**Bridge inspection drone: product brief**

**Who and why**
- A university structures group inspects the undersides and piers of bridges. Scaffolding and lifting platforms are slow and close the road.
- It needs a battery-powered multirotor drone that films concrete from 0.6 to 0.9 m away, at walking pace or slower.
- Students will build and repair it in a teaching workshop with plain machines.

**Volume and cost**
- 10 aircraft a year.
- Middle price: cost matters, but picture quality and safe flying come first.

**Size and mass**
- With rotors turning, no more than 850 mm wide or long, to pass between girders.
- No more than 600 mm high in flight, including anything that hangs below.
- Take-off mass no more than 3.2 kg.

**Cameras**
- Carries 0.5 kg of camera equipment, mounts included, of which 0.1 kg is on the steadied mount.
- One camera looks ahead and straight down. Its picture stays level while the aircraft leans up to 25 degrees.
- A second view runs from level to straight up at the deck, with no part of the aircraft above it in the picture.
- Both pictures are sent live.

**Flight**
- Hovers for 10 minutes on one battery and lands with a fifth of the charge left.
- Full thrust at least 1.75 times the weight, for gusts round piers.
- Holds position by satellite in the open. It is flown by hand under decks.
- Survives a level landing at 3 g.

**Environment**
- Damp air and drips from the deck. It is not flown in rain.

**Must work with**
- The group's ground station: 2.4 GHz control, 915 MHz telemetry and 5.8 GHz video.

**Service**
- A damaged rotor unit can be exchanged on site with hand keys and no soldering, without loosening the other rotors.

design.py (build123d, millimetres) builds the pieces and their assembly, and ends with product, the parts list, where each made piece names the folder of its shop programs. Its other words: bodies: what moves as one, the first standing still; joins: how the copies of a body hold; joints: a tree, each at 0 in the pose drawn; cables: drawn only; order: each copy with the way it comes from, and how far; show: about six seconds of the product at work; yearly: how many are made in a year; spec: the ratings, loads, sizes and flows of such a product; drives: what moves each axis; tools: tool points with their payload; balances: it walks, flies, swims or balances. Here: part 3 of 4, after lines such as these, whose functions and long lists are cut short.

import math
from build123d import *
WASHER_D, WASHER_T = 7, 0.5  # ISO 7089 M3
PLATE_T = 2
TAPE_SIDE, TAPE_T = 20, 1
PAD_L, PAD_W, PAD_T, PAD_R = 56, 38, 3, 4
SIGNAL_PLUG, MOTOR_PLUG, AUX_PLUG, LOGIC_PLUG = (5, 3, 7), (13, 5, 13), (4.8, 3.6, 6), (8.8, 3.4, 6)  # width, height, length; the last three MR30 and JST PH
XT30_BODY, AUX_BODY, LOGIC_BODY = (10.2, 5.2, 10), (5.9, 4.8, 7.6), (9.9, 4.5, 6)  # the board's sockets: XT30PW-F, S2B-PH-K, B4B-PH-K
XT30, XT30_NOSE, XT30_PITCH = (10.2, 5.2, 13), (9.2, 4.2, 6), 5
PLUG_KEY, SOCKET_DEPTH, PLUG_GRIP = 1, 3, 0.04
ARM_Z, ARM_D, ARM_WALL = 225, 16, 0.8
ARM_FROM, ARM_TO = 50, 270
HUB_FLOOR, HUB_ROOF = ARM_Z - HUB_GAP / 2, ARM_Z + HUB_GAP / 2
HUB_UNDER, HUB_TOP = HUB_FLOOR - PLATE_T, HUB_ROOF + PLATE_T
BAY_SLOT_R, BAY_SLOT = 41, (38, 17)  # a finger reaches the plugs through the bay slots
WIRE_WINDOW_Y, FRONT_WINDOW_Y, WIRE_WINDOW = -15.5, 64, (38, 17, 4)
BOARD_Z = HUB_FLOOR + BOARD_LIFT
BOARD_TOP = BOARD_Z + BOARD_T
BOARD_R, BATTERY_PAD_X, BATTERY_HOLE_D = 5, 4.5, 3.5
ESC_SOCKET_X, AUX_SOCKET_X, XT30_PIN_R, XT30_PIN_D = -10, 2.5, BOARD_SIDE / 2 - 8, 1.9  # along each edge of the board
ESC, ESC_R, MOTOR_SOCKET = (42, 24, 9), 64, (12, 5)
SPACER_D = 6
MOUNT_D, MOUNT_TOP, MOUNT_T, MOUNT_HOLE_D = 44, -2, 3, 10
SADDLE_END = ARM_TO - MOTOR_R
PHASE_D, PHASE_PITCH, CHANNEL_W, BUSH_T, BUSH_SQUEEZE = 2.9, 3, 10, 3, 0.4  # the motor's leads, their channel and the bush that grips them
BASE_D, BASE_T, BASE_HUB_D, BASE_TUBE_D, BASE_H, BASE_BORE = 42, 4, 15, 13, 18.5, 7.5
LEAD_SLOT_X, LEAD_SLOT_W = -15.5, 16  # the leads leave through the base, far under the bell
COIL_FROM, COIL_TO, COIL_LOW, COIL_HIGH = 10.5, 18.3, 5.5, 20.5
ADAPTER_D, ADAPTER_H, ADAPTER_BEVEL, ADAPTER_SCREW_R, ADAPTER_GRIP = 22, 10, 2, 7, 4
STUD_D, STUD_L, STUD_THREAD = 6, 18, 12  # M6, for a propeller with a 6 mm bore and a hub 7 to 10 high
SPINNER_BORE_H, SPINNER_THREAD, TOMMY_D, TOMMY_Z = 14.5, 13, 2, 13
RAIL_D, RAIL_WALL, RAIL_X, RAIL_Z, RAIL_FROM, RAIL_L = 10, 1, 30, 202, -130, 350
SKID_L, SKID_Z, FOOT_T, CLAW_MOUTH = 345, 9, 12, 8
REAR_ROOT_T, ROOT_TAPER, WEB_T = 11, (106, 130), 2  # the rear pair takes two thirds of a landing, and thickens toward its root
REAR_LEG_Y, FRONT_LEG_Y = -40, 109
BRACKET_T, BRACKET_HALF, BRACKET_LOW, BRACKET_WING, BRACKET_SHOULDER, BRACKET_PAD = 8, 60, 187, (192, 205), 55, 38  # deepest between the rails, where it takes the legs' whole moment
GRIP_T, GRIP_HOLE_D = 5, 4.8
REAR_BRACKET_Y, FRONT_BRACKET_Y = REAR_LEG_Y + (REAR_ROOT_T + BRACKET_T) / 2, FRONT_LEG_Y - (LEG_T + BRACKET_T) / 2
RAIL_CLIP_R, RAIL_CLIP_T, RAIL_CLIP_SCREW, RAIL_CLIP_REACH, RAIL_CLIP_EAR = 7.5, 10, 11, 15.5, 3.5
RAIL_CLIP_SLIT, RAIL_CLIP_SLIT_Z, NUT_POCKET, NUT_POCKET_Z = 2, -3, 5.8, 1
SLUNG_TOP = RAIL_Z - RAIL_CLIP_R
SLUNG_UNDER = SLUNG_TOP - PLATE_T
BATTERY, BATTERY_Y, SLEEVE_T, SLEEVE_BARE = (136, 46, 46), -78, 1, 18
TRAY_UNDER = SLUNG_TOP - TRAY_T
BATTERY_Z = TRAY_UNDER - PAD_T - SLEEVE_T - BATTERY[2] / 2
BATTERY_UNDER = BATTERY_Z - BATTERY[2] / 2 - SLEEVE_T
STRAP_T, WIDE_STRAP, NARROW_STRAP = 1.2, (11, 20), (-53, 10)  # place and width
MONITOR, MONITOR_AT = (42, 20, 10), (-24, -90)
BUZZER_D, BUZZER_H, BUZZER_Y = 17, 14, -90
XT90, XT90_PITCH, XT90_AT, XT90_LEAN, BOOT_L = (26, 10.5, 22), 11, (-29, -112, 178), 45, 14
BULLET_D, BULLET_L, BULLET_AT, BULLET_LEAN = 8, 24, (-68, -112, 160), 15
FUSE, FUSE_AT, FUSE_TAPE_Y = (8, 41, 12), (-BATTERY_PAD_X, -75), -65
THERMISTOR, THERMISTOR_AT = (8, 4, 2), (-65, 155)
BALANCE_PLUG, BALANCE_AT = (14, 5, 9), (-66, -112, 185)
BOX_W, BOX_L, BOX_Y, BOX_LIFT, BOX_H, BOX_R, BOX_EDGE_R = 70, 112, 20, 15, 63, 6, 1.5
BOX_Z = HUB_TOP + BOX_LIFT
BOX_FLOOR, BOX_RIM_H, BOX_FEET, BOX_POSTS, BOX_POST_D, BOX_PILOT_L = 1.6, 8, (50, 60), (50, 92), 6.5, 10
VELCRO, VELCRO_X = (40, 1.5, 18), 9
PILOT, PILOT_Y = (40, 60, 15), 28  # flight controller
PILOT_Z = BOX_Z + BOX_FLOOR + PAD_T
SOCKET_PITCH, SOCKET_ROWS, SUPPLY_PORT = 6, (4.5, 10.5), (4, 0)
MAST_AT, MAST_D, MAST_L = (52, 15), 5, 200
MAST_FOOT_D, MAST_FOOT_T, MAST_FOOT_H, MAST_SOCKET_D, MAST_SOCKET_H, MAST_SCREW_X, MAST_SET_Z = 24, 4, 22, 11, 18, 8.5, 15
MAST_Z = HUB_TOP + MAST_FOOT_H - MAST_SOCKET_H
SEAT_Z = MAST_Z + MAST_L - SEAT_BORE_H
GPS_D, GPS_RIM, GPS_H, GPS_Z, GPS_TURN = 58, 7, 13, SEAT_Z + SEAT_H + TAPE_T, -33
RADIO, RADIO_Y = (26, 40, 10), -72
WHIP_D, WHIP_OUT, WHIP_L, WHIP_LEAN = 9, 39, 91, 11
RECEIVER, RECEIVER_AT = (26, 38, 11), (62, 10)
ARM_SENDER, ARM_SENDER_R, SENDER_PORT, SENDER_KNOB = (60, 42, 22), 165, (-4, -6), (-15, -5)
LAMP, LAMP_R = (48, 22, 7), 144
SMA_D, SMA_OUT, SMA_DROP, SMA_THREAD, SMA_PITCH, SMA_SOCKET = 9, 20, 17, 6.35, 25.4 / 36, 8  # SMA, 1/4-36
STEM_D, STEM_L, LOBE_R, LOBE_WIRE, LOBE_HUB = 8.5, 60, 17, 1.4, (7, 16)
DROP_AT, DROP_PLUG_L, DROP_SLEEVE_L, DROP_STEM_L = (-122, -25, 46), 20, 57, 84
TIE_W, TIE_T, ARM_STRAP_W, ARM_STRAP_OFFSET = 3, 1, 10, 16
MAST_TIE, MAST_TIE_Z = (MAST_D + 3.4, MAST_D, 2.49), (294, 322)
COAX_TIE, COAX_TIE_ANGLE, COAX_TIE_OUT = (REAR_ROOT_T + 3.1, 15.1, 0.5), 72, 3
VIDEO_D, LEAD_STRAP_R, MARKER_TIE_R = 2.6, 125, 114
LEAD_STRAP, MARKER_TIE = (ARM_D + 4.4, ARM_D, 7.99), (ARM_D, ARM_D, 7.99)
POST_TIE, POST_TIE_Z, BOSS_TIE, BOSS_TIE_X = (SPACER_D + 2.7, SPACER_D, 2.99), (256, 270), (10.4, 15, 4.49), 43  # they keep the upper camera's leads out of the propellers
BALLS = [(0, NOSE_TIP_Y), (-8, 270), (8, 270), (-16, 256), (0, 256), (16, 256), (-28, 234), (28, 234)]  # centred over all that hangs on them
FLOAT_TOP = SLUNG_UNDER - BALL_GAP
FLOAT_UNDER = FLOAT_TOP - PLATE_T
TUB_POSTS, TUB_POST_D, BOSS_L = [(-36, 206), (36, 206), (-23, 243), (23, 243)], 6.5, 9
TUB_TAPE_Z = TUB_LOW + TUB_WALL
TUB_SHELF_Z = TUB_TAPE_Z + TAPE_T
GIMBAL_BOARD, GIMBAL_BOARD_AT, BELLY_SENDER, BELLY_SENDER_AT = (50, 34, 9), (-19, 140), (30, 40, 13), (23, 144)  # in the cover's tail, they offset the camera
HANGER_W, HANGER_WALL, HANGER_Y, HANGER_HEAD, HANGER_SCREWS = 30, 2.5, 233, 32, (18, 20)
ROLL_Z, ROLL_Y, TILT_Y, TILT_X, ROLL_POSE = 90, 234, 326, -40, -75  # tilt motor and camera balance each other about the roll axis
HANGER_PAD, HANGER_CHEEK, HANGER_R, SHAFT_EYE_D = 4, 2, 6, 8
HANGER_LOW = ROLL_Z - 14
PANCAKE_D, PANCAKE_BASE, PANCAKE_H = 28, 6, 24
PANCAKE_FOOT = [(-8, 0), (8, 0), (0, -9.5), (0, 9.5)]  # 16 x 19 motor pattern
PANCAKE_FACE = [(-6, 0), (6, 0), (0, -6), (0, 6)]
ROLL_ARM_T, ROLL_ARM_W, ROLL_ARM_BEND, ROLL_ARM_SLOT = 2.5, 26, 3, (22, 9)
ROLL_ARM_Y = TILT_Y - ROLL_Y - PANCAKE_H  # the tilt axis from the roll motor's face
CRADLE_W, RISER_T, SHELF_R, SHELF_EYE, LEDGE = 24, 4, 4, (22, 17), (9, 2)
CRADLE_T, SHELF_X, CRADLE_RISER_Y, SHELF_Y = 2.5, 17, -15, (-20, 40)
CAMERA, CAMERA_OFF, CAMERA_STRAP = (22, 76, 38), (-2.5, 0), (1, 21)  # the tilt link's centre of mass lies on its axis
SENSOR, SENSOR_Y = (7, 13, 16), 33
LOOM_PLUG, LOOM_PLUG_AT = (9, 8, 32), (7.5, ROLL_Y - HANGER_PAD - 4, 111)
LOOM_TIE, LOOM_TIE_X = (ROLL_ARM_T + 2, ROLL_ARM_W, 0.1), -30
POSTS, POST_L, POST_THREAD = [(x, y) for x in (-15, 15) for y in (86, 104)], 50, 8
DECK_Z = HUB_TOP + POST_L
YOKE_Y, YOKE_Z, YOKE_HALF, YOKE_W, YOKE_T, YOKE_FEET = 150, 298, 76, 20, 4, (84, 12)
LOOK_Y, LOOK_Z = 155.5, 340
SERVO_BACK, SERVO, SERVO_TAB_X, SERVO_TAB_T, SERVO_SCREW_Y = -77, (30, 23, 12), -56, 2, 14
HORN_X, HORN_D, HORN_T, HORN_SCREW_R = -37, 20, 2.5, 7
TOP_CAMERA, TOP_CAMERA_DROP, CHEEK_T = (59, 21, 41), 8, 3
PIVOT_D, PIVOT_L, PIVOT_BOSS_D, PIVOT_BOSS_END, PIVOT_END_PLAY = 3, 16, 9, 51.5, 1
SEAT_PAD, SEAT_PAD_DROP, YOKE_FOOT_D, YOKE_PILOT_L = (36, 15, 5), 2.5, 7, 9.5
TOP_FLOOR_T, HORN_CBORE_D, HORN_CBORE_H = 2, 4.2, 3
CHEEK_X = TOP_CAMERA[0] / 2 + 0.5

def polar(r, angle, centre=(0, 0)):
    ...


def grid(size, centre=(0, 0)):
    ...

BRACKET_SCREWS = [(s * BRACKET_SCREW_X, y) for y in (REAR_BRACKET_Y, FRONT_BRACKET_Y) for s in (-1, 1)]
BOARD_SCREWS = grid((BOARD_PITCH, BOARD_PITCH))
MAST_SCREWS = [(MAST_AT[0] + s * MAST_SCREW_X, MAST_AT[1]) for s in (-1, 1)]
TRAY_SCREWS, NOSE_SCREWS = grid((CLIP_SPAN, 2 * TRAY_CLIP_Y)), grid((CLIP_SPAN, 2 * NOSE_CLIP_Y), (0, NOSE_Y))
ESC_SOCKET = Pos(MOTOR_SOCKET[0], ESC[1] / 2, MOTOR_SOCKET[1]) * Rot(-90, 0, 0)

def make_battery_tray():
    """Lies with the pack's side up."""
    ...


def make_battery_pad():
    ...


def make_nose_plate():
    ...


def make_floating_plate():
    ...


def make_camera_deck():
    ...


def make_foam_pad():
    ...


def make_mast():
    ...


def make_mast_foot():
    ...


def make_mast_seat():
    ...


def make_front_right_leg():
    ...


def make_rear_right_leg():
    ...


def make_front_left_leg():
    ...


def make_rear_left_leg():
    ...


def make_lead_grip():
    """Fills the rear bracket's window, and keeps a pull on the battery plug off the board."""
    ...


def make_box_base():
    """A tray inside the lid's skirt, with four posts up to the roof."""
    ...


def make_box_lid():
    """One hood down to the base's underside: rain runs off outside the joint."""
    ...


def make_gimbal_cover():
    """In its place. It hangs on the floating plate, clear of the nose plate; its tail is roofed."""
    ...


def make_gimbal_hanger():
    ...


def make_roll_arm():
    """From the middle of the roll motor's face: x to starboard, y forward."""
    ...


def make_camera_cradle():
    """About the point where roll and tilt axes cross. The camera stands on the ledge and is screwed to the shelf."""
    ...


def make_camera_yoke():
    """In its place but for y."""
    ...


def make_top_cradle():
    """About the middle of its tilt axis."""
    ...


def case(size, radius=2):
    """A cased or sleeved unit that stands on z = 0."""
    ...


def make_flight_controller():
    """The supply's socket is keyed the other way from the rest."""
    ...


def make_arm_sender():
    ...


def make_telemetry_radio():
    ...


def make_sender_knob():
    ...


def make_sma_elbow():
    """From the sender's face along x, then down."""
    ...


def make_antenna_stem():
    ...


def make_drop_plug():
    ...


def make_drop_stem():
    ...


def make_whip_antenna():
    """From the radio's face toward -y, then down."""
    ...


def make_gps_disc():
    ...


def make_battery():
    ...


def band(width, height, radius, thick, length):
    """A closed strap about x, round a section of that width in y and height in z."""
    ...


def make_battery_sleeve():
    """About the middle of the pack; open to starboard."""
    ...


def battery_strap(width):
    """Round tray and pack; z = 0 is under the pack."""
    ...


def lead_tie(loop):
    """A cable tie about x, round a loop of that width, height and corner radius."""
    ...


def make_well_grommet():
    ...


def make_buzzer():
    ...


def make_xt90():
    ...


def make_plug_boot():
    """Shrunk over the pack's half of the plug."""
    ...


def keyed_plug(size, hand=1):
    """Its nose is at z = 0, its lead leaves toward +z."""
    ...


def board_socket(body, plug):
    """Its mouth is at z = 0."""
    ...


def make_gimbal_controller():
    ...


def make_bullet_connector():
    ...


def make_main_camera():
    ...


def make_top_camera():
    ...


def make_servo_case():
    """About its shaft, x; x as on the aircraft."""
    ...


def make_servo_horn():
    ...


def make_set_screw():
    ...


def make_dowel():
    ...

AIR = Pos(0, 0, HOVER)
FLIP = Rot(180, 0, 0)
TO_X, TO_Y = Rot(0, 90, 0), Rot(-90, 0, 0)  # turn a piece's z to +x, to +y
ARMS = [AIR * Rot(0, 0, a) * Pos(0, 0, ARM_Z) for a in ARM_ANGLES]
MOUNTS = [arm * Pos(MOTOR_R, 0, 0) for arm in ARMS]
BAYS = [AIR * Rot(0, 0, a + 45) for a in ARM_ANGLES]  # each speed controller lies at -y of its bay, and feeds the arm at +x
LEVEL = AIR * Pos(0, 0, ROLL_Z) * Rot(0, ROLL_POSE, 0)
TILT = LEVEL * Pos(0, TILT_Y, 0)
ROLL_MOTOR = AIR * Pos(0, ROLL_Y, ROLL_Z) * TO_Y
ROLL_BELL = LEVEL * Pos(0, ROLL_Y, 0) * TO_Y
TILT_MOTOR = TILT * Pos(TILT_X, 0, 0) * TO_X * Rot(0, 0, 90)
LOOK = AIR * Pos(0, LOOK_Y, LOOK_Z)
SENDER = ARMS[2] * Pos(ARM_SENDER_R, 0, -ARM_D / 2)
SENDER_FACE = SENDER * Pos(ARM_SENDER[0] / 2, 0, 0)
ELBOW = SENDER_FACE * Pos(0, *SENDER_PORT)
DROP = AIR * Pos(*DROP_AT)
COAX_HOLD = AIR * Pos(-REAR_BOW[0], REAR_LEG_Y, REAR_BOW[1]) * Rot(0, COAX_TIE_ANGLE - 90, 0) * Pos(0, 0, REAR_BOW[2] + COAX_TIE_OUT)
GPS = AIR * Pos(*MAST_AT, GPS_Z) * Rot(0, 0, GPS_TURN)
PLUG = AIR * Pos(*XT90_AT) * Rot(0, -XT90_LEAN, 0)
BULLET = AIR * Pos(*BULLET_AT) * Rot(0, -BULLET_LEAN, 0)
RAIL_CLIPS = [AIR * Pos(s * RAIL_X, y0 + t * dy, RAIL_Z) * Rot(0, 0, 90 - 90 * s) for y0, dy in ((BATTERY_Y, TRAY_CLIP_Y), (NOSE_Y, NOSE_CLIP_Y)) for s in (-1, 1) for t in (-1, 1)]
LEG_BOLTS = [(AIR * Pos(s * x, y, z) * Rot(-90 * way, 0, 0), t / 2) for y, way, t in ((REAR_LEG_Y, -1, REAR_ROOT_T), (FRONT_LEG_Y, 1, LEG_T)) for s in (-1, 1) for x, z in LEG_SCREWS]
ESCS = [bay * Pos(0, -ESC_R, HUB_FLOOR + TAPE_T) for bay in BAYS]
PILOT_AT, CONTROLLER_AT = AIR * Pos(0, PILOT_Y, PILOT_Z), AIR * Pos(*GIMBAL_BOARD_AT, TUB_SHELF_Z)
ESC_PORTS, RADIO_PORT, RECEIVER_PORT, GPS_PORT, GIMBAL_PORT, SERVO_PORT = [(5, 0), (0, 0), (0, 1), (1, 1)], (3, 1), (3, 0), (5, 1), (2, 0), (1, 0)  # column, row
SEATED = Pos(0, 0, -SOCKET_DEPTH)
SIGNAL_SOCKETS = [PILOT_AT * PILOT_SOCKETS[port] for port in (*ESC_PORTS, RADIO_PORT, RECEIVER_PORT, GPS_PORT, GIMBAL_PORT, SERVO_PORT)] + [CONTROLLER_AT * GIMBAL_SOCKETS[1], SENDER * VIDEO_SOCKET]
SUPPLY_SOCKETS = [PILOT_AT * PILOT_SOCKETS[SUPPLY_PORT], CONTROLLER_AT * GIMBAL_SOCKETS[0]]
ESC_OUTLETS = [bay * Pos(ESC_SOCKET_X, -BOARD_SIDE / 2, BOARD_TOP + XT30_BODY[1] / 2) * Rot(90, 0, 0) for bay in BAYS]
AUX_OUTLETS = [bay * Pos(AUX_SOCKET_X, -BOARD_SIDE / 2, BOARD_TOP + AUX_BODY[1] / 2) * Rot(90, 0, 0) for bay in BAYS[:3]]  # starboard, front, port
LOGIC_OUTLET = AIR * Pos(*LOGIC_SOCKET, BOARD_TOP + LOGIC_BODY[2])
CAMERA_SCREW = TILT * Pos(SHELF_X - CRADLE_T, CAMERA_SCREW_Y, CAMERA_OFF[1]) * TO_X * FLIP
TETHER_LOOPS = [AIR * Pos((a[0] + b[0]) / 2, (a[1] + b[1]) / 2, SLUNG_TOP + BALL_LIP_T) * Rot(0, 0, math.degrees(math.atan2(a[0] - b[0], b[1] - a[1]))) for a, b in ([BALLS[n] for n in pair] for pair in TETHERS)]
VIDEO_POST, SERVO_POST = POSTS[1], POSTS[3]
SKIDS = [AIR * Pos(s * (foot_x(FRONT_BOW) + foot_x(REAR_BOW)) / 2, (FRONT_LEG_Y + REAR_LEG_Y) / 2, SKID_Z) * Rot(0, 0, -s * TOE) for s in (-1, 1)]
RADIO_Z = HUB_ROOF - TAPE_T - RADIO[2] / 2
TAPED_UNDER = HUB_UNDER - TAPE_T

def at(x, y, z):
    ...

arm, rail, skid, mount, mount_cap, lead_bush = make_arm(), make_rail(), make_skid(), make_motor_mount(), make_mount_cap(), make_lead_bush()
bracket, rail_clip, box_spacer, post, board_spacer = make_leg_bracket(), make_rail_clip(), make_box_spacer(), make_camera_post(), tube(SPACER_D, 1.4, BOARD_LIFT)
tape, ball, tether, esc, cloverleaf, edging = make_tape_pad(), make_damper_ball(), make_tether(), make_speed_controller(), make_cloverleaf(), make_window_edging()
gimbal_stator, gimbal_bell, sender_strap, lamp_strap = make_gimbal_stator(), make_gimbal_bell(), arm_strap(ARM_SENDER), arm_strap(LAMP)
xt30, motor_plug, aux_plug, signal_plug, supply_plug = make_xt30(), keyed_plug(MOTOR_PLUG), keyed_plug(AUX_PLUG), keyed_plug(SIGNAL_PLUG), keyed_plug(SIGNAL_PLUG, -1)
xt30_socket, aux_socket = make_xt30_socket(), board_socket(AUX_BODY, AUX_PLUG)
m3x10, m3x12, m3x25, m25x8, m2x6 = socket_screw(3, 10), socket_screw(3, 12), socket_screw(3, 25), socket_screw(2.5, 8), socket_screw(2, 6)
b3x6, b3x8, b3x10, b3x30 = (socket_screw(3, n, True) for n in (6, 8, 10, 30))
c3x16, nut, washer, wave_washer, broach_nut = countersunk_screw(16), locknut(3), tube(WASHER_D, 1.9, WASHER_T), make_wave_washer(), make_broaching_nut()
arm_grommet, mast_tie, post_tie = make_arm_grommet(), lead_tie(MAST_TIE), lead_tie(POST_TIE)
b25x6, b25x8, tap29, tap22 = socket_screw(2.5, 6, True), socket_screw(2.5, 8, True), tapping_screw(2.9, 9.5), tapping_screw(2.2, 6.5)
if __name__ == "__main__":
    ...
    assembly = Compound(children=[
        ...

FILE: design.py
        *[at(x, y, BOARD_TOP) * broach_nut for x, y in BOARD_SCREWS],  # Board nut
        *[outlet * xt30_socket for outlet in ESC_OUTLETS],  # Controller socket
        *[outlet * xt30 for outlet in ESC_OUTLETS],  # Controller plug
        *[outlet * aux_socket for outlet in AUX_OUTLETS],  # Payload socket
        *[outlet * SEATED * aux_plug for outlet in AUX_OUTLETS],  # Payload plug
        LOGIC_OUTLET * board_socket(LOGIC_BODY, LOGIC_PLUG),  # Logic socket-1
        LOGIC_OUTLET * SEATED * keyed_plug(LOGIC_PLUG),  # Logic plug-1
        at(0, 0, HUB_UNDER) * make_well_grommet(),  # Well grommet-1
        *[at(0, y, HUB_ROOF) * edging for y in (WIRE_WINDOW_Y, FRONT_WINDOW_Y)],  # Window edging
        *[a * Pos(ARM_FROM, 0, 0) * TO_X * arm_grommet for a in ARMS],  # Arm grommet
        *[bay * Pos(0, -ESC_R, HUB_FLOOR) * tape for bay in BAYS],  # Tape pad
        *[place * esc for place in ESCS],  # Speed controller
        *[place * ESC_SOCKET * SEATED * motor_plug for place in ESCS],  # Motor plug
        *[at(0, y, 0) * bracket for y in (REAR_BRACKET_Y, FRONT_BRACKET_Y)],  # Leg bracket
        *[at(x, y, BRACKET_LOW - WASHER_T) * FLIP * b3x30 for x, y in BRACKET_SCREWS],  # Bracket screw
        *[at(x, y, BRACKET_LOW - WASHER_T) * washer for x, y in BRACKET_SCREWS],  # Bracket washer
        *[at(x, y, HUB_FLOOR) * broach_nut for x, y in BRACKET_SCREWS],  # Bracket nut
        at(0, REAR_BRACKET_Y - GRIP_T / 2, RAIL_Z) * TO_Y * make_lead_grip(),  # Lead grip-1
        at(0, REAR_LEG_Y, 0) * make_rear_left_leg(),  # Rear left leg-1
        at(0, REAR_LEG_Y, 0) * make_rear_right_leg(),  # Rear right leg-1
        at(0, FRONT_LEG_Y, 0) * make_front_left_leg(),  # Front left leg-1
        at(0, FRONT_LEG_Y, 0) * make_front_right_leg(),  # Front right leg-1
        *[bolt * Pos(0, 0, half + WASHER_T) * m3x25 for bolt, half in LEG_BOLTS],  # Leg screw
        *[bolt * Pos(0, 0, half) * washer for bolt, half in LEG_BOLTS],  # Leg washer
        *[bolt * Pos(0, 0, -half - BRACKET_T - WASHER_T) * washer for bolt, half in LEG_BOLTS],  # Leg washer
        *[bolt * Pos(0, 0, -half - BRACKET_T - WASHER_T) * FLIP * nut for bolt, half in LEG_BOLTS],  # Leg nut
        *[at(s * RAIL_X, RAIL_FROM, RAIL_Z) * TO_Y * rail for s in (-1, 1)],  # Rail
        *[s * Pos(0, -SKID_L / 2, 0) * TO_Y * skid for s in SKIDS],  # Skid
        *[c * rail_clip for c in RAIL_CLIPS],  # Rail clip
        *[c * Pos(RAIL_CLIP_SCREW, 0, TRAY_UNDER - RAIL_Z) * FLIP * c3x16 for c in RAIL_CLIPS[:4]],  # Clip screw
        *[c * Pos(RAIL_CLIP_SCREW, 0, NUT_POCKET_Z) * Rot(0, 0, 30) * nut for c in RAIL_CLIPS[:4]],  # Clip nut
        *[c * Pos(RAIL_CLIP_SCREW, 0, NUT_POCKET_Z) * m3x12 for c in RAIL_CLIPS[4:]],  # Nose clip screw
        *[at(x, y, SLUNG_UNDER) * FLIP * broach_nut for x, y in NOSE_SCREWS],  # Nose clip nut
        at(0, BATTERY_Y, SLUNG_TOP) * FLIP * make_battery_tray(),  # Battery tray-1
        at(0, BATTERY_Y, TRAY_UNDER - PAD_T) * make_battery_pad(),  # Battery pad-1
        at(0, BATTERY_Y, BATTERY_Z) * make_battery(),  # Battery-1
        at(0, BATTERY_Y, BATTERY_Z) * make_battery_sleeve(),  # Battery sleeve-1
        at(WIDE_STRAP[0], BATTERY_Y, BATTERY_UNDER) * battery_strap(WIDE_STRAP[1]),  # Wide strap-1
        at(NARROW_STRAP[0], BATTERY_Y, BATTERY_UNDER) * battery_strap(NARROW_STRAP[1]),  # Narrow strap-1
        at(*MONITOR_AT, BATTERY_UNDER - TAPE_T) * tape,  # Tape pad-5
        at(*MONITOR_AT, BATTERY_UNDER - TAPE_T) * FLIP * case(MONITOR, 3),  # Battery monitor-1
        at(WIDE_STRAP[0], BUZZER_Y, BATTERY_UNDER - STRAP_T) * make_buzzer(),  # Buzzer-1
        PLUG * make_xt90(),  # Battery plug-1
        PLUG * make_plug_boot(),  # Plug boot-1
        at(-BATTERY[0] / 2, *THERMISTOR_AT) * TO_X * FLIP * case(THERMISTOR, 0.8),  # Pack thermistor-1
        BULLET * make_bullet_connector(),  # Bullet connector-1
        at(*BALANCE_AT) * case(BALANCE_PLUG, 0.5),  # Balance plug-1
        *[at(x, y, HUB_TOP) * box_spacer for x, y in grid(BOX_FEET, (0, BOX_Y))],  # Box spacer
        *[at(x, y, HUB_TOP) * post for x, y in POSTS],  # Camera post
        *[at(x, y, HUB_ROOF) * FLIP * b3x8 for x, y in grid(BOX_FEET, (0, BOX_Y)) + POSTS],  # Spacer screw
        *[at(x, y, BOX_Z + BOX_FLOOR) * b3x8 for x, y in grid(BOX_FEET, (0, BOX_Y))],  # Spacer screw
        *[at(x, y, DECK_Z + PLATE_T) * b3x8 for x, y in POSTS],  # Spacer screw
        at(0, BOX_Y, BOX_Z) * make_box_base(),  # Box base-1
        at(0, PILOT_Y, BOX_Z + BOX_FLOOR) * Rot(0, 0, 90) * make_foam_pad(),  # Foam pad-1
        PILOT_AT * make_flight_controller(),  # Flight controller-1
        *[socket * SEATED * signal_plug for socket in SIGNAL_SOCKETS],  # Signal plug
        *[socket * SEATED * supply_plug for socket in SUPPLY_SOCKETS],  # Supply plug
        at(0, BOX_Y, BOX_Z) * make_box_lid(),  # Box lid-1
        *[at(x, y, BOX_Z + BOX_H) * washer for x, y in grid(BOX_POSTS, (0, BOX_Y))],  # Lid washer
        *[at(x, y, BOX_Z + BOX_H + WASHER_T) * tap29 for x, y in grid(BOX_POSTS, (0, BOX_Y))],  # Lid screw
        at(VELCRO_X, BOX_Y - (BOX_L + VELCRO[1]) / 2, BOX_Z + 1.5) * case(VELCRO, 0.3),  # Hook and loop patch-1
        at(*MAST_AT, HUB_TOP) * make_mast_foot(),  # Mast foot-1
        *[at(x, y, HUB_ROOF) * FLIP * b3x6 for x, y in MAST_SCREWS],  # Mast screw
        at(MAST_AT[0] + MAST_D / 2 + 3, MAST_AT[1], HUB_TOP + MAST_SET_Z) * TO_X * make_set_screw(),  # Set screw-1
        at(*MAST_AT, MAST_Z) * make_mast(),  # Mast-1
        *[at(*MAST_AT, z) * Rot(0, 0, GPS_TURN - 90) * Pos(0, (MAST_TIE[0] - MAST_D) / 2, 0) * TO_X * mast_tie for z in MAST_TIE_Z],  # Mast tie
        at(*MAST_AT, SEAT_Z) * make_mast_seat(),  # Mast seat-1
        at(*MAST_AT, GPS_Z - TAPE_T) * tape,  # Tape pad-6
        GPS * make_gps_disc(),  # GPS disc-1
        at(0, RADIO_Y + 7, HUB_ROOF - TAPE_T) * tape,  # Tape pad-7
        at(0, RADIO_Y, RADIO_Z) * make_telemetry_radio(),  # Telemetry radio-1
        at(0, RADIO_Y - RADIO[1] / 2, RADIO_Z) * Rot(0, -WHIP_LEAN, 0) * make_whip_antenna(),  # Whip antenna-1
        at(*RECEIVER_AT, TAPED_UNDER) * tape,  # Tape pad-8
        at(*RECEIVER_AT, TAPED_UNDER) * FLIP * case(RECEIVER, 1.5),  # Receiver-1
        at(*BELLY_SENDER_AT, TUB_TAPE_Z) * tape,  # Tape pad-9
        at(*BELLY_SENDER_AT, TUB_SHELF_Z) * case(BELLY_SENDER, 1.5),  # Belly transmitter-1
        COAX_HOLD * Pos(0, (COAX_TIE[0] - REAR_ROOT_T) / 2, 0) * lead_tie(COAX_TIE),  # Coax tie-1
        DROP * make_drop_plug(),  # Drop plug-1
        DROP * Pos(0, 0, -DROP_PLUG_L) * make_drop_stem(),  # Drop stem-1
        DROP * Pos(0, 0, -DROP_PLUG_L - DROP_STEM_L) * cloverleaf,  # Drop cloverleaf-1
        SENDER * make_arm_sender(),  # Arm transmitter-1
        SENDER_FACE * Pos(0, *SENDER_KNOB) * TO_X * make_sender_knob(),  # Channel knob-1
        ELBOW * make_sma_elbow(),  # Antenna elbow-1
        ELBOW * Pos(SMA_OUT, 0, -SMA_DROP) * make_antenna_stem(),  # Antenna stem-1
        ELBOW * Pos(SMA_OUT, 0, -SMA_DROP - STEM_L) * cloverleaf,  # Arm cloverleaf-1
        *[ARMS[2] * Pos(ARM_SENDER_R + s * ARM_STRAP_OFFSET, 0, 0) * sender_strap for s in (-1, 1)],  # Transmitter strap
        ARMS[3] * Pos(LAMP_R, 0, -ARM_D / 2) * FLIP * case(LAMP, 1.5),  # Tail lamp-1
        *[ARMS[3] * Pos(LAMP_R + s * ARM_STRAP_OFFSET, 0, 0) * lamp_strap for s in (-1, 1)],  # Lamp strap
        ARMS[2] * Pos(LEAD_STRAP_R, 0, (ARM_D - LEAD_STRAP[0]) / 2) * Rot(-90, 0, 0) * band(*LEAD_STRAP, STRAP_T, ARM_STRAP_W),  # Lead strap-1
        ARMS[1] * Pos(MARKER_TIE_R, 0, 0) * FLIP * lead_tie(MARKER_TIE),  # Marker tie-1
        *[at(x, y, z) * Rot(0, 0, turn) * Pos(0, (POST_TIE[0] - SPACER_D) / 2, 0) * TO_X * post_tie for (x, y), turn in ((VIDEO_POST, 90), (SERVO_POST, 180)) for z in POST_TIE_Z],  # Post tie
        at(BOSS_TIE_X, LOOK_Y + (PIVOT_BOSS_D - BOSS_TIE[0]) / 2, LOOK_Z - SEAT_PAD_DROP) * lead_tie(BOSS_TIE),  # Boss tie-1
        at(0, 0, SLUNG_UNDER) * make_nose_plate(),  # Nose plate-1
        at(*GIMBAL_BOARD_AT, TUB_TAPE_Z) * tape,  # Tape pad-10
        CONTROLLER_AT * make_gimbal_controller(),  # Gimbal controller-1
        at(FUSE_AT[0], FUSE_TAPE_Y, TAPED_UNDER) * tape,  # Tape pad-11
        at(*FUSE_AT, TAPED_UNDER) * FLIP * case(FUSE),  # Main fuse-1
        *[at(x, y, FLOAT_TOP) * ball for x, y in BALLS],  # Damper ball
        *[loop * tether for loop in TETHER_LOOPS],  # Tether
        at(0, 0, FLOAT_UNDER) * make_floating_plate(),  # Floating plate-1
        AIR * make_gimbal_cover(),  # Gimbal cover-1
        *[at(x, y, FLOAT_TOP) * tap29 for x, y in TUB_POSTS],  # Cover screw

        AIR * make_gimbal_hanger(),  # Gimbal hanger-1
        *[at(x, y, FLOAT_TOP) * tap29 for x, y in grid(HANGER_SCREWS, (0, HANGER_Y))],  # Hanger screw
        at(*LOOM_PLUG_AT) * Pos(0, 0, -LOOM_PLUG[2] / 2) * case(LOOM_PLUG, 1.5),  # Loom plug-1
        *[place * gimbal_stator for place in (ROLL_MOTOR, TILT_MOTOR)],  # Gimbal stator
        *[place * gimbal_bell for place in (ROLL_BELL, TILT_MOTOR)],  # Gimbal bell
        *[ROLL_MOTOR * Pos(x, y, -HANGER_PAD) * FLIP * b25x8 for x, y in PANCAKE_FOOT],  # Roll motor screw
        LEVEL * Pos(0, ROLL_Y + PANCAKE_H, 0) * make_roll_arm(),  # Roll arm-1
        LEVEL * Pos(LOOM_TIE_X, ROLL_Y + PANCAKE_H + ROLL_ARM_T - LOOM_TIE[0] / 2, 0) * lead_tie(LOOM_TIE),  # Loom tie-1
        *[ROLL_BELL * Pos(x, y, PANCAKE_H + ROLL_ARM_T) * b25x6 for x, y in PANCAKE_FACE],  # Gimbal screw
        *[TILT_MOTOR * Pos(x, y, -ROLL_ARM_T) * FLIP * b25x6 for x, y in PANCAKE_FOOT],  # Gimbal screw
        *[TILT_MOTOR * Pos(x, y, PANCAKE_H + CRADLE_T) * b25x6 for x, y in PANCAKE_FACE],  # Gimbal screw
        TILT * make_camera_cradle(),  # Camera cradle-1
        TILT * Pos(SHELF_X + CAMERA[0] / 2, *CAMERA_OFF) * make_main_camera(),  # Main camera-1
        CAMERA_SCREW * washer,  # Camera washer-1
        CAMERA_SCREW * Pos(0, 0, WASHER_T) * b3x8,  # Camera screw-1
        TILT * Pos(SHELF_X + (CAMERA[0] - CRADLE_T) / 2, CAMERA_STRAP[0], CAMERA_OFF[1] - LEDGE[1] / 2) * Rot(0, 0, 90) * band(CAMERA[0] + CRADLE_T, CAMERA[2] + LEDGE[1], 0.1, STRAP_T, CAMERA_STRAP[1]),  # Camera strap-1
        TILT * Pos(SHELF_X - CRADLE_T - SENSOR[0] / 2, SENSOR_Y, CAMERA_OFF[1]) * case(SENSOR, 1),  # Gimbal sensor-1
        at(0, 0, DECK_Z) * make_camera_deck(),  # Camera deck-1
        at(0, YOKE_Y, 0) * make_camera_yoke(),  # Camera yoke-1
        *[at(x, y, DECK_Z) * FLIP * tap29 for x, y in grid(YOKE_FEET, (0, YOKE_Y))],  # Yoke screw
        LOOK * make_servo_case(),  # Servo case-1
        LOOK * make_servo_horn(),  # Servo horn-1
        *[at(SERVO_TAB_X, YOKE_Y + s * SERVO_SCREW_Y, LOOK_Z) * TO_X * FLIP * tap22 for s in (-1, 1)],  # Servo screw
        LOOK * make_top_cradle(),  # Top cradle-1
        *[LOOK * Pos(-CHEEK_X - HORN_CBORE_H, s * HORN_SCREW_R, 0) * TO_X * m2x6 for s in (-1, 1)],  # Horn screw
        LOOK * Pos(CHEEK_X + 1, 0, 0) * TO_X * make_dowel(),  # Pivot pin-1
        LOOK * Pos(0, 0, -TOP_CAMERA_DROP) * make_top_camera(),  # Top camera-1
        LOOK * Pos(14, 0, -TOP_CAMERA_DROP - 1) * band(TOP_CAMERA[1], TOP_CAMERA[2] + 2, 0.1, STRAP_T, 12),  # Top camera strap-1
    ])


# ---------------------------------------------------------------- leads

BEND = 3.1  # a lead's bends, in diameters
RED, BLACK, YELLOW, ORANGE, WHITE, COAX = "#d0231c rubber", "black rubber", "#e8b923 rubber", "#e8741e rubber", "#d8d8d8 rubber", "#e3b9a0 plastic"


def run(d, corners, place=AIR, body="frame"):
    """Points and directions along straights between the corners, which are rounded."""
    spots = [(place * Pos(*c)).position for c in corners]
    ways = [(b - a).normalized() for a, b in zip(spots, spots[1:])]
    points = [(spots[0], ways[0])]
    for spot, before, after in zip(spots[1:], ways, ways[1:]):
        cut = BEND * d * math.tan(math.radians(before.get_angle(after)) / 2)
        points += [(spot - before * cut, before), (spot + after * cut, after)]
    points.append((spots[-1], ways[-1]))
    return [[body, [round(v, 2) for v in spot], [round(v, 3) for v in way]] for spot, way in points]


def lead(d, finish, corners, place=AIR, onward=()):
    return {"d": d, "finish": finish, "through": run(d, corners, place) + [point for more in onward for point in run(d, *more)]}


def spot(place, *point):
    """A point of a placed piece, in the aircraft's own coordinates."""
    return tuple((AIR.inverse() * place * Pos(*point)).position)


def to_pilot(column, row, level):
    """Up through the wire window from that height, to a plug on the flight controller."""
    x, y, z = (column - 2.5) * SOCKET_PITCH, WIRE_WINDOW_Y + 3.5 - 7 * row, PILOT_Z + SOCKET_ROWS[row]
    return [(x, y, level), (x, y, z), (x, PILOT_Y - PILOT[1] / 2 - PLUG_PROUD, z)]


def from_outlet(outlet, level):
    """From a 12 V plug on the board, down through its bay's slot to that height."""
    x, y, z = spot(outlet * SEATED, 0, 0, AUX_PLUG[2] + 9)
    return [spot(outlet * SEATED, 0, 0, AUX_PLUG[2]), (x, y, z), (x, y, level)]


def to_controller(socket):
    return [spot(socket, 0, 0, PLUG_PROUD + 18), spot(socket, 0, 0, PLUG_PROUD)]


ESC_FACE, ESC_Z, PLUG_PROUD = ESC[1] / 2 - ESC_R, HUB_FLOOR + TAPE_T + MOTOR_SOCKET[1], SIGNAL_PLUG[2] - SOCKET_DEPTH
LOFT_Z, UNDER_BOX_Z, BELLY_Z = 231, 245, 188  # levels at which the leads run
PACK_END, MAIN_D, POLE = -BATTERY[0] / 2, 5, XT90_PITCH / 2

power_leads = [
    lead(MAIN_D, RED, [(PACK_END, -80, 154), (-102, -80, 150), (-102, -112, 150), spot(BULLET, -BULLET_L / 2, 0, 0)]),
    lead(MAIN_D, RED, [spot(BULLET, BULLET_L / 2, 0, 0), spot(PLUG, -22, 0, POLE), spot(PLUG, -XT90[0] / 2, 0, POLE)]),
    lead(MAIN_D, BLACK, [(PACK_END, -73, 153), (-106, -73, 142), (-106, -112, 142), (-60, -112, 146), spot(PLUG, -26, 0, -POLE), spot(PLUG, -XT90[0] / 2, 0, -POLE)]),
    lead(MAIN_D, RED, [spot(PLUG, XT90[0] / 2, 0, POLE), (FUSE_AT[0], -112, RAIL_Z), (FUSE_AT[0], FUSE_AT[1] - FUSE[1] / 2, RAIL_Z)]),
    lead(MAIN_D, RED, [(FUSE_AT[0], FUSE_AT[1] + FUSE[1] / 2, RAIL_Z), (-BATTERY_PAD_X, 0, RAIL_Z), (-BATTERY_PAD_X, 0, BOARD_Z)]),
    lead(MAIN_D, BLACK, [spot(PLUG, XT90[0] / 2, 0, -POLE), (BATTERY_PAD_X, -112, RAIL_Z), (BATTERY_PAD_X, 0, RAIL_Z), (BATTERY_PAD_X, 0, BOARD_Z)]),
    lead(1.2, BLACK, [(PACK_END - THERMISTOR[2], *THERMISTOR_AT), (-76, *THERMISTOR_AT), (-76, THERMISTOR_AT[0], BATTERY_UNDER - 6), (-56, -84, BATTERY_UNDER - 6), (MONITOR_AT[0] - MONITOR[0] / 2, -84, BATTERY_UNDER - 6)]),
    lead(2.5, RED, [(PACK_END, -91, 158), (-86, -91, 162), (-86, -112, 168), (BALANCE_AT[0], -112, 171), BALANCE_AT]),
    *[lead(PHASE_D, colour, [spot(outlet, s * XT30_PITCH / 2, 0, XT30[2]), spot(bay, ESC_SOCKET_X + s * XT30_PITCH / 2, ESC_FACE, ESC_Z + 0.5)]) for bay, outlet in zip(BAYS, ESC_OUTLETS) for s, colour in ((-1, RED), (1, BLACK))],
]
phase_leads = [
    {"d": PHASE_D, "finish": colour, "through":
        run(PHASE_D, [(MOTOR_SOCKET[0] - side, ESC_FACE + MOTOR_PLUG[2] - SOCKET_DEPTH, ESC_Z), (MOTOR_SOCKET[0] - side, -12 + 2.41 * side, ARM_Z + 1), (*polar(side, 45, polar(ARM_FROM + 5, -45)), ARM_Z + 1)], bay)
        + run(PHASE_D, [(SADDLE_END - 10, side, 0), (-BASE_D / 2, side, 0), (LEAD_SLOT_X - 1, side, MOUNT_TOP + COIL_LOW + 0.5)], mount)}
    for bay, mount in zip(BAYS, MOUNTS) for side, colour in zip((-PHASE_PITCH, 0, PHASE_PITCH), (RED, YELLOW, BLACK))
]
esc_signals = [
    lead(1.4, WHITE, [spot(bay, -17.5, ESC_FACE, ESC_Z), spot(bay, -17.5, -43, ESC_Z), spot(bay, -17.5, -31, LOFT_Z), *way, *to_pilot(*port, LOFT_Z)])
    for bay, way, port in zip(BAYS, ([], [(-15, 12, LOFT_Z)], [], [(-9, -27, LOFT_Z)]), ESC_PORTS)
]
COAX_Y, COAX_Z = REAR_ROOT_T / 2 + 1.55, TUB_SHELF_Z + BELLY_SENDER[2] / 2
radio_leads = [
    lead(1.6, RED, to_pilot(*SUPPLY_PORT, spot(LOGIC_OUTLET * SEATED, 0, 0, LOGIC_PLUG[2])[2])),
    lead(1.6, BLACK, [(3, RADIO_Y + RADIO[1] / 2, RADIO_Z), *to_pilot(*RADIO_PORT, RADIO_Z)]),
    lead(1.6, ORANGE, [(RECEIVER_AT[0] - RECEIVER[0] / 2, -2, 204), (BAY_SLOT_R + 2, -2, 204), (BAY_SLOT_R + 2, -2, LOFT_Z + 2), (3, -2, LOFT_Z + 2), *to_pilot(*RECEIVER_PORT, LOFT_Z + 2)]),
    lead(3, BLACK, [spot(GPS, GPS_D / 2 + 6, 0, GPS_RIM / 2), spot(GPS, 48, 0, 3), spot(GPS, 42, 0, -30), spot(GPS, 4.4, 0, -58), spot(GPS, 4.4, 0, -165), (56, -8, 262), (46, -19, UNDER_BOX_Z), *to_pilot(*GPS_PORT, UNDER_BOX_Z)]),
    lead(1.2, BLACK, [(53, 29, 203), (53, 37, 203), (48, 44, 160), (46, 45, 50)]),
    lead(1.2, BLACK, [(57, 29, 203), (57, 37, 203), (50, 44, 150), (58, 45, 100), (77, 45, 44)]),
    lead(2.4, YELLOW, [(46, 45, 50), (40, 45, 26)]),
    lead(2.4, YELLOW, [(77, 45, 44), (90, 45, 6)]),
    lead(3, COAX, [(BELLY_SENDER_AT[0], BELLY_SENDER_AT[1] - BELLY_SENDER[1] / 2, COAX_Z), (BELLY_SENDER_AT[0], 100, COAX_Z), (46, 46, 143), (-40, 20, 142), (-92, -2, 150), spot(COAX_HOLD, 27, COAX_Y, -COAX_TIE_OUT), spot(COAX_HOLD, -18, COAX_Y, -COAX_TIE_OUT), (-113, -25, 115), (*DROP_AT[:2], 72), (*DROP_AT[:2], 62)]),
    lead(3.6, BLACK, [(*DROP_AT[:2], 62), DROP_AT]),
]
BOSS_BACK, BOSS_Z, BESIDE_POST = LOOK_Y - PIVOT_BOSS_D / 2 - 0.7, LOOK_Z - SEAT_PAD_DROP, (SPACER_D + VIDEO_D) / 2
payload_leads = [
    lead(2.6, RED, [*from_outlet(AUX_OUTLETS[2], BELLY_Z), (-72, -8, BELLY_Z), (-84, -24, 208), (-85, -50, 205), (-79, -78, 201), spot(SENDER, -ARM_SENDER[0] / 2, 0, -14)]),
    lead(2, RED, [*from_outlet(AUX_OUTLETS[0], BELLY_Z), (76, -14, BELLY_Z), (80, -26, 207), (76, -46, 207), (62, -62, 207), spot(ARMS[3], 108, 0, -18), spot(ARMS[3], LAMP_R - LAMP[0] / 2, 0, -12)]),
    lead(2, RED, [*from_outlet(AUX_OUTLETS[1], BELLY_Z), (-AUX_SOCKET_X, 70, BELLY_Z), *to_controller(SUPPLY_SOCKETS[1])]),
    lead(1.4, BLACK, [*reversed(to_controller(SIGNAL_SOCKETS[-2])), (2, 72, BELLY_Z), (2, BAY_SLOT_R + 2, BELLY_Z), (2, BAY_SLOT_R + 2, LOFT_Z + 2), *to_pilot(*GIMBAL_PORT, LOFT_Z + 2)]),
    lead(2.5, RED, [(BALANCE_AT[0] - 3, -114, BALANCE_AT[2]), (-72, -121, 160), (-84, -119, 131), (-66, MONITOR_AT[1], BATTERY_UNDER - 6), (MONITOR_AT[0] - MONITOR[0] / 2, MONITOR_AT[1], BATTERY_UNDER - 6)]),
    lead(1.8, RED, [(MONITOR_AT[0] + MONITOR[0] / 2 - 4, MONITOR_AT[1] - MONITOR[1] / 2, BATTERY_UNDER - 8), (-7, -112, 126), (WIDE_STRAP[0], -112, 130), (WIDE_STRAP[0], BUZZER_Y - BUZZER_D / 2, BATTERY_UNDER - 7)]),
    *[lead(1.3, colour, [(x, y, z + lift) for x, y, z in [(-68, YOKE_Y - SERVO[1] / 2, LOOK_Z), (-68, 122, LOOK_Z), (-46, 118, 341), (-28, 116, 353), (20, 116, 361), (BOSS_TIE_X - 6, 120, 352), (BOSS_TIE_X - 6, BOSS_BACK, BOSS_Z), (BOSS_TIE_X + 6, BOSS_BACK, BOSS_Z)]]
           + [(x + lift, y, z) for x, y, z in [(BOSS_TIE_X + 6, 124, BOSS_Z), (30, SERVO_POST[1] - BESIDE_POST, 292), *[(SERVO_POST[0], SERVO_POST[1] - BESIDE_POST, z) for z in (276, UNDER_BOX_Z)], (8, 88, UNDER_BOX_Z), (-9, 30, UNDER_BOX_Z), *to_pilot(*SERVO_PORT, UNDER_BOX_Z)]])
      for lift, colour in ((-1.4, "#5a3420 rubber"), (0, RED), (1.4, ORANGE))],
]
LOOM_X, LOOM_Y, LOOM_LOW, LOOM_TOP = LOOM_PLUG_AT[0], LOOM_PLUG_AT[1], LOOM_PLUG_AT[2] - LOOM_PLUG[2] / 2, LOOM_PLUG_AT[2] + LOOM_PLUG[2] / 2
ARM_BACK, ARM_SLOT_Y, CAMERA_X = ROLL_Y + PANCAKE_H - 1, TILT_Y - ROLL_ARM_Y / 2, SHELF_X + CAMERA[0] / 2


def over_roll(d, finish, side, on_arm, on_cradle=()):
    """From the loom plug in a loose bow over the roll motor, under the tie behind the arm, and in through the arm's slot."""
    z = LOOM_TOP - 6 + side
    arm = [(-19 - side, ARM_BACK - 7, 13), (-19 - side, ARM_BACK, side), (TILT_X - 5, ARM_BACK, side), (TILT_X - 5, ARM_SLOT_Y - 6, side), *[(x, y, side) for x, y in on_arm]]
    cradle = [([(x, y, z + side) for x, y, z in on_cradle], TILT, "tilt link")] if on_cradle else []
    return lead(d, finish, [(LOOM_X - LOOM_PLUG[0] / 2, LOOM_Y - 2, z), (-26 - side, LOOM_Y - 2, z), (-28 - side, ROLL_Y + 6, z - 16)], onward=[(arm, LEVEL, "roll link"), *cradle])


TILT_LOOP = [(TILT_X + 9, ARM_SLOT_Y - 4), (TILT_X + 14, ARM_SLOT_Y - 22), (TILT_X + 29, ARM_SLOT_Y - 22), (TILT_X + 31, ARM_SLOT_Y - 8)]  # hangs free: the slack for a half turn
RISER_BACK, SHELF_BACK = CRADLE_RISER_Y - 1.5, SHELF_X - CRADLE_T - 3.5
BOARD_FRONT, BOARD_MID_Z = GIMBAL_BOARD_AT[1] + GIMBAL_BOARD[1] / 2, TUB_SHELF_Z + GIMBAL_BOARD[2] / 2
CAMERA_BACK = CAMERA_OFF[0] - CAMERA[1] / 2
gimbal_leads = [
    lead(3, BLACK, [(-10, BOARD_FRONT, BOARD_MID_Z), (-10, 180, BOARD_MID_Z), (LOOM_X, 205, BOARD_MID_Z), (LOOM_X, LOOM_Y, BOARD_MID_Z), (LOOM_X, LOOM_Y, LOOM_TOP)]),
    lead(1.2, BLACK, [(LOOM_X, LOOM_Y - 2, LOOM_LOW), (LOOM_X, LOOM_Y - 2, HANGER_LOW - 5), (0, ROLL_Y + 3, HANGER_LOW - 5), (0, ROLL_Y + 3, ROLL_Z - PANCAKE_D / 2)]),
    over_roll(1.8, RED, -2, [(TILT_X + 3, ARM_SLOT_Y + 7), (TILT_X + 3, TILT_Y - PANCAKE_D / 2)]),
    over_roll(1.8, WHITE, 0, TILT_LOOP, [(SHELF_BACK - 14, RISER_BACK, 0), (SHELF_BACK, RISER_BACK, 0), (SHELF_BACK, CAMERA_BACK - 8, CAMERA_OFF[1]), (CAMERA_X, CAMERA_BACK - 8, CAMERA_OFF[1]), (CAMERA_X, CAMERA_BACK, CAMERA_OFF[1])]),
    over_roll(1.2, BLACK, 2, TILT_LOOP, [(SHELF_BACK - 14, RISER_BACK, 2), (SHELF_BACK, RISER_BACK, 12), (SHELF_BACK, SENSOR_Y - SENSOR[1] / 2, 12)]),
    lead(1.8, YELLOW, [(0, BOARD_FRONT, BOARD_MID_Z), (0, 172, BOARD_MID_Z), (16, 172, BOARD_MID_Z), (16, BELLY_SENDER_AT[1] + BELLY_SENDER[1] / 2, BOARD_MID_Z)]),
    lead(VIDEO_D, BLACK, [
        spot(SIGNAL_SOCKETS[-1], 0, 0, PLUG_PROUD), spot(ARMS[2], 112, 0, -11), spot(ARMS[2], 112, -28, -4), (-70, -22, 231), (-24, 18, 233), (-14, 54, 230), (-14, 70, UNDER_BOX_Z), (-25, 84, UNDER_BOX_Z),
        *[(VIDEO_POST[0] - BESIDE_POST, VIDEO_POST[1], z) for z in (UNDER_BOX_Z, 276)], (-29, 106, 292), (-30, 106, 322)], onward=[([(-22, -24, -6), (-22, -TOP_CAMERA[1] / 2, -4)], LOOK, "upper camera")]),
]

# Supply rails
#   14.8 V; 25 A in hover, 70 A at full throttle, 83 A for a moment while the rotors speed up: battery > 120 A bullet > 90 A XT90 (main switch) >
#     80 A fuse > distribution board, 10 AWG. The fuse is the weakest link. An XT30 and a 16 AWG pair feed each 30 A speed controller, and an MR30 its three
#     phase leads, which run inside the arm to the winding (0.016 N m an ampere, 20 A peak; no encoder, the controller reads the back voltage).
#   12 V, 2 A, from a regulator on the board behind a 3 A fuse; it holds 12 V down to a pack of 12.5 V. Three JST PH plugs: arm transmitter, tail lamp, gimbal controller.
#     The gimbal controller drives the roll and tilt motors (0.5 A each), reads the sensor on the cradle and passes 12 V on to the belly transmitter;
#     the nose camera is fed through its video lead, the upper one by its own cell.
#   5 V, 2 A, from a second regulator and fuse: the flight controller, and through its sockets receiver, GPS and telemetry radio.
#   5 V, 1 A, from a third regulator and fuse: the servo alone, by a core of its own in the supply lead and the controller's isolated servo rail.
#   The battery monitor hangs on the balance lead, reads the pack's thermistor and sounds the buzzer; the flight controller lands on a low pack.
#     Nothing but the fuse cuts the pack off, since a cut would drop the aircraft.
#   Stop: the motor-cut switch, or the loss of their signal, stops all four speed controllers; the XT90 cuts every rail.
#   The 12 V, 5 V, balance, signal, video and gimbal motor leads have two or more cores each, drawn as one
cables = power_leads + phase_leads + esc_signals + radio_leads + payload_leads + gimbal_leads

# ---------------------------------------------------------------- product


def copies(name, *numbers):
    return [f"{name}-{n}" for n in numbers]


def upto(name, last, first=1):
    return copies(name, *range(first, last + 1))


def share(name, k, each):
    """The copies that belong to arm k, 1 to 4."""
    return upto(name, k * each, (k - 1) * each + 1)


def where(place, *point):
    return [round(v, 3) for v in (place * Pos(*point)).position]


def way(place, *direction):
    return [round(v, 6) for v in (place * Pos(*direction)).position - place.position]


def put(names, side=None, travel=40):
    names = [names] if isinstance(names, str) else names
    return {"put": names, "from": list(side), "travel": travel} if side else {"put": names}


def made(name, material, finish):
    return {name: {"folder": name.lower().replace(" ", "_").replace("-", "_"), "material": material, "finish": finish}}


def bought(name, what, finish, grams, **more):
    return {name: {"bought": what, "finish": finish, "grams": grams, **more}}


def tapped(d, pitch, ends):
    return [{"male": False, "d": d, "pitch": pitch, "from": list(a), "to": list(b)} for a, b in ends]


def sma(male, start, end):
    return [{"male": male, "d": SMA_THREAD, "pitch": SMA_PITCH, "from": list(start), "to": list(end)}]


UP, DOWN, FORE, AFT, PORT, STARBOARD = (0, 0, 1), (0, 0, -1), (0, 1, 0), (0, -1, 0), (-1, 0, 0), (1, 0, 0)
LAMINATE, ALLOY, NYLON = "phenolic laminate", "aluminium 6061-T6", "PA12"
CARBON, SOOT, GUNMETAL, BLUE, GOLD = "#1b1c1e plastic", "#232427 plastic", "#4a4f58 anodised aluminium", "#2a8fdc plastic", "#eaa82a plastic"
BATTERY_PLUG = "XT90 plug and socket 90 A, with boot"
STATOR, GIMBAL_MOTOR, SERVO_UNIT = "wound outrunner motor stator 4008, 12 slots, 600 rpm/V, 300 W", "brushless gimbal motor 2208, 12 V 0.5 A", "micro servo 5 V, 0.2 N m"
ARM_ANTENNA, DROP_ANTENNA, ARM_SENDER_UNIT = "5.8 GHz cloverleaf antenna with SMA elbow", "5.8 GHz cloverleaf antenna with SMA plug", "5.8 GHz video transmitter 12 V 4 W, cased"
PROPS = ["Propeller CCW-1", "Propeller CW-1", "Propeller CCW-2", "Propeller CW-2"]
PROP_NUTS = ["Prop nut-1", "Spinner-1", "Prop nut-2", "Spinner-2"]
ADAPTERS = ["Prop adapter-1", "Left-hand adapter-1", "Prop adapter-2", "Left-hand adapter-2"]
LEGS = ["Rear left leg-1", "Rear right leg-1", "Front left leg-1", "Front right leg-1"]
FOUR = (1, 2, 3, 4)
FULL_THRUST, LANDING = 14, 41  # newtons: one rotor at 7,500 rpm; one skid in a 3 g landing

pieces = {}
for name in ("Lower plate", "Upper plate", "Battery tray", "Nose plate", "Floating plate", "Camera deck", "Rail", "Skid"):
    pieces |= made(name, LAMINATE, CARBON)
for name in ("Rear left leg", "Rear right leg", "Front left leg", "Front right leg", "Leg bracket", "Rail clip", "Gimbal cover", "Gimbal hanger", "Camera cradle", "Camera yoke", "Top cradle"):
    pieces |= made(name, NYLON, SOOT)
for name in ("Motor mount", "Mount cap", "Mast foot", "Mast seat", "Box spacer"):
    pieces |= made(name, ALLOY, "aluminium")
for name in ("Motor base", "Bell cap", "Prop adapter", "Left-hand adapter", "Spinner"):
    pieces |= made(name, ALLOY, GUNMETAL)
for name in ("Arm", "Clamp seat", "Clamp half", "Camera post"):
    pieces |= made(name, ALLOY, "#1b1c1e anodised aluminium")
for name in ("Box base", "Box lid"):
    pieces |= made(name, NYLON, "#8d96aa plastic")
for name in ("Tape pad", "Foam pad", "Battery pad"):
    pieces |= made(name, "foam", "dark grey plastic")
pieces |= made("Motor shaft", "stainless steel 420", "steel") | made("Roll arm", "aluminium 5052-H32", "aluminium") | made("Distribution board", "FR4", "black plastic")
pieces |= made("Mast", "aluminium 7075-T6", "aluminium") | made("Lead grip", "rubber", "black rubber") | made("Lead bush", "rubber", "black rubber")
pieces["Prop adapter"]["threads"] = [{"male": True, "d": STUD_D, "pitch": 1, "from": [0, 0, ADAPTER_H + STUD_L], "to": [0, 0, ADAPTER_H + STUD_L - STUD_THREAD]}]
pieces["Left-hand adapter"]["threads"] = [{**pieces["Prop adapter"]["threads"][0], "left": True}]
pieces["Spinner"]["threads"] = [{**tapped(STUD_D, 1, [((0, 0, 0), (0, 0, SPINNER_THREAD))])[0], "left": True}]
for standard, names in {
    "ISO4762 M3x10": ["Clamp screw"], "ISO4762 M3x12": ["Nose clip screw"], "ISO4762 M3x25": ["Leg screw"], "ISO4762 M2.5x8": ["Cap screw", "Adapter screw"], "ISO4762 M2x6": ["Horn screw"],
    "ISO7380 M3x6": ["Mast screw", "Motor screw", "Plate screw"], "ISO7380 M3x8": ["Spacer screw", "Camera screw"], "ISO7380 M3x10": ["Board screw"],
    "ISO10642 M3x16": ["Clip screw"], "ISO7380 M3x30": ["Bracket screw"], "ISO7380 M2.5x6": ["Gimbal screw"], "ISO7380 M2.5x8": ["Roll motor screw"],
    "TAPPING 2.9x9.5": ["Lid screw", "Cover screw", "Hanger screw", "Yoke screw"], "TAPPING 2.2x6.5": ["Servo screw"], "ISO4026 M3x3": ["Set screw"],
    "ISO10511 M3": ["Leg nut", "Clip nut"], "ISO7089 M3": ["Bracket washer", "Leg washer", "Camera washer"],
}.items():
    pieces |= {name: {"bought": standard, "finish": "blackened steel"} for name in names}
for standard, names in {"ISO7040 M6": ["Prop nut"], "BEARING 684": ["Bearing inner ring", "Bearing outer ring"], "DIN6799 3.2": ["E-clip"], "ISO2338 3x16": ["Pivot pin"], "NYLON M3": ["Lid washer"]}.items():
    pieces |= {name: {"bought": standard} for name in names}
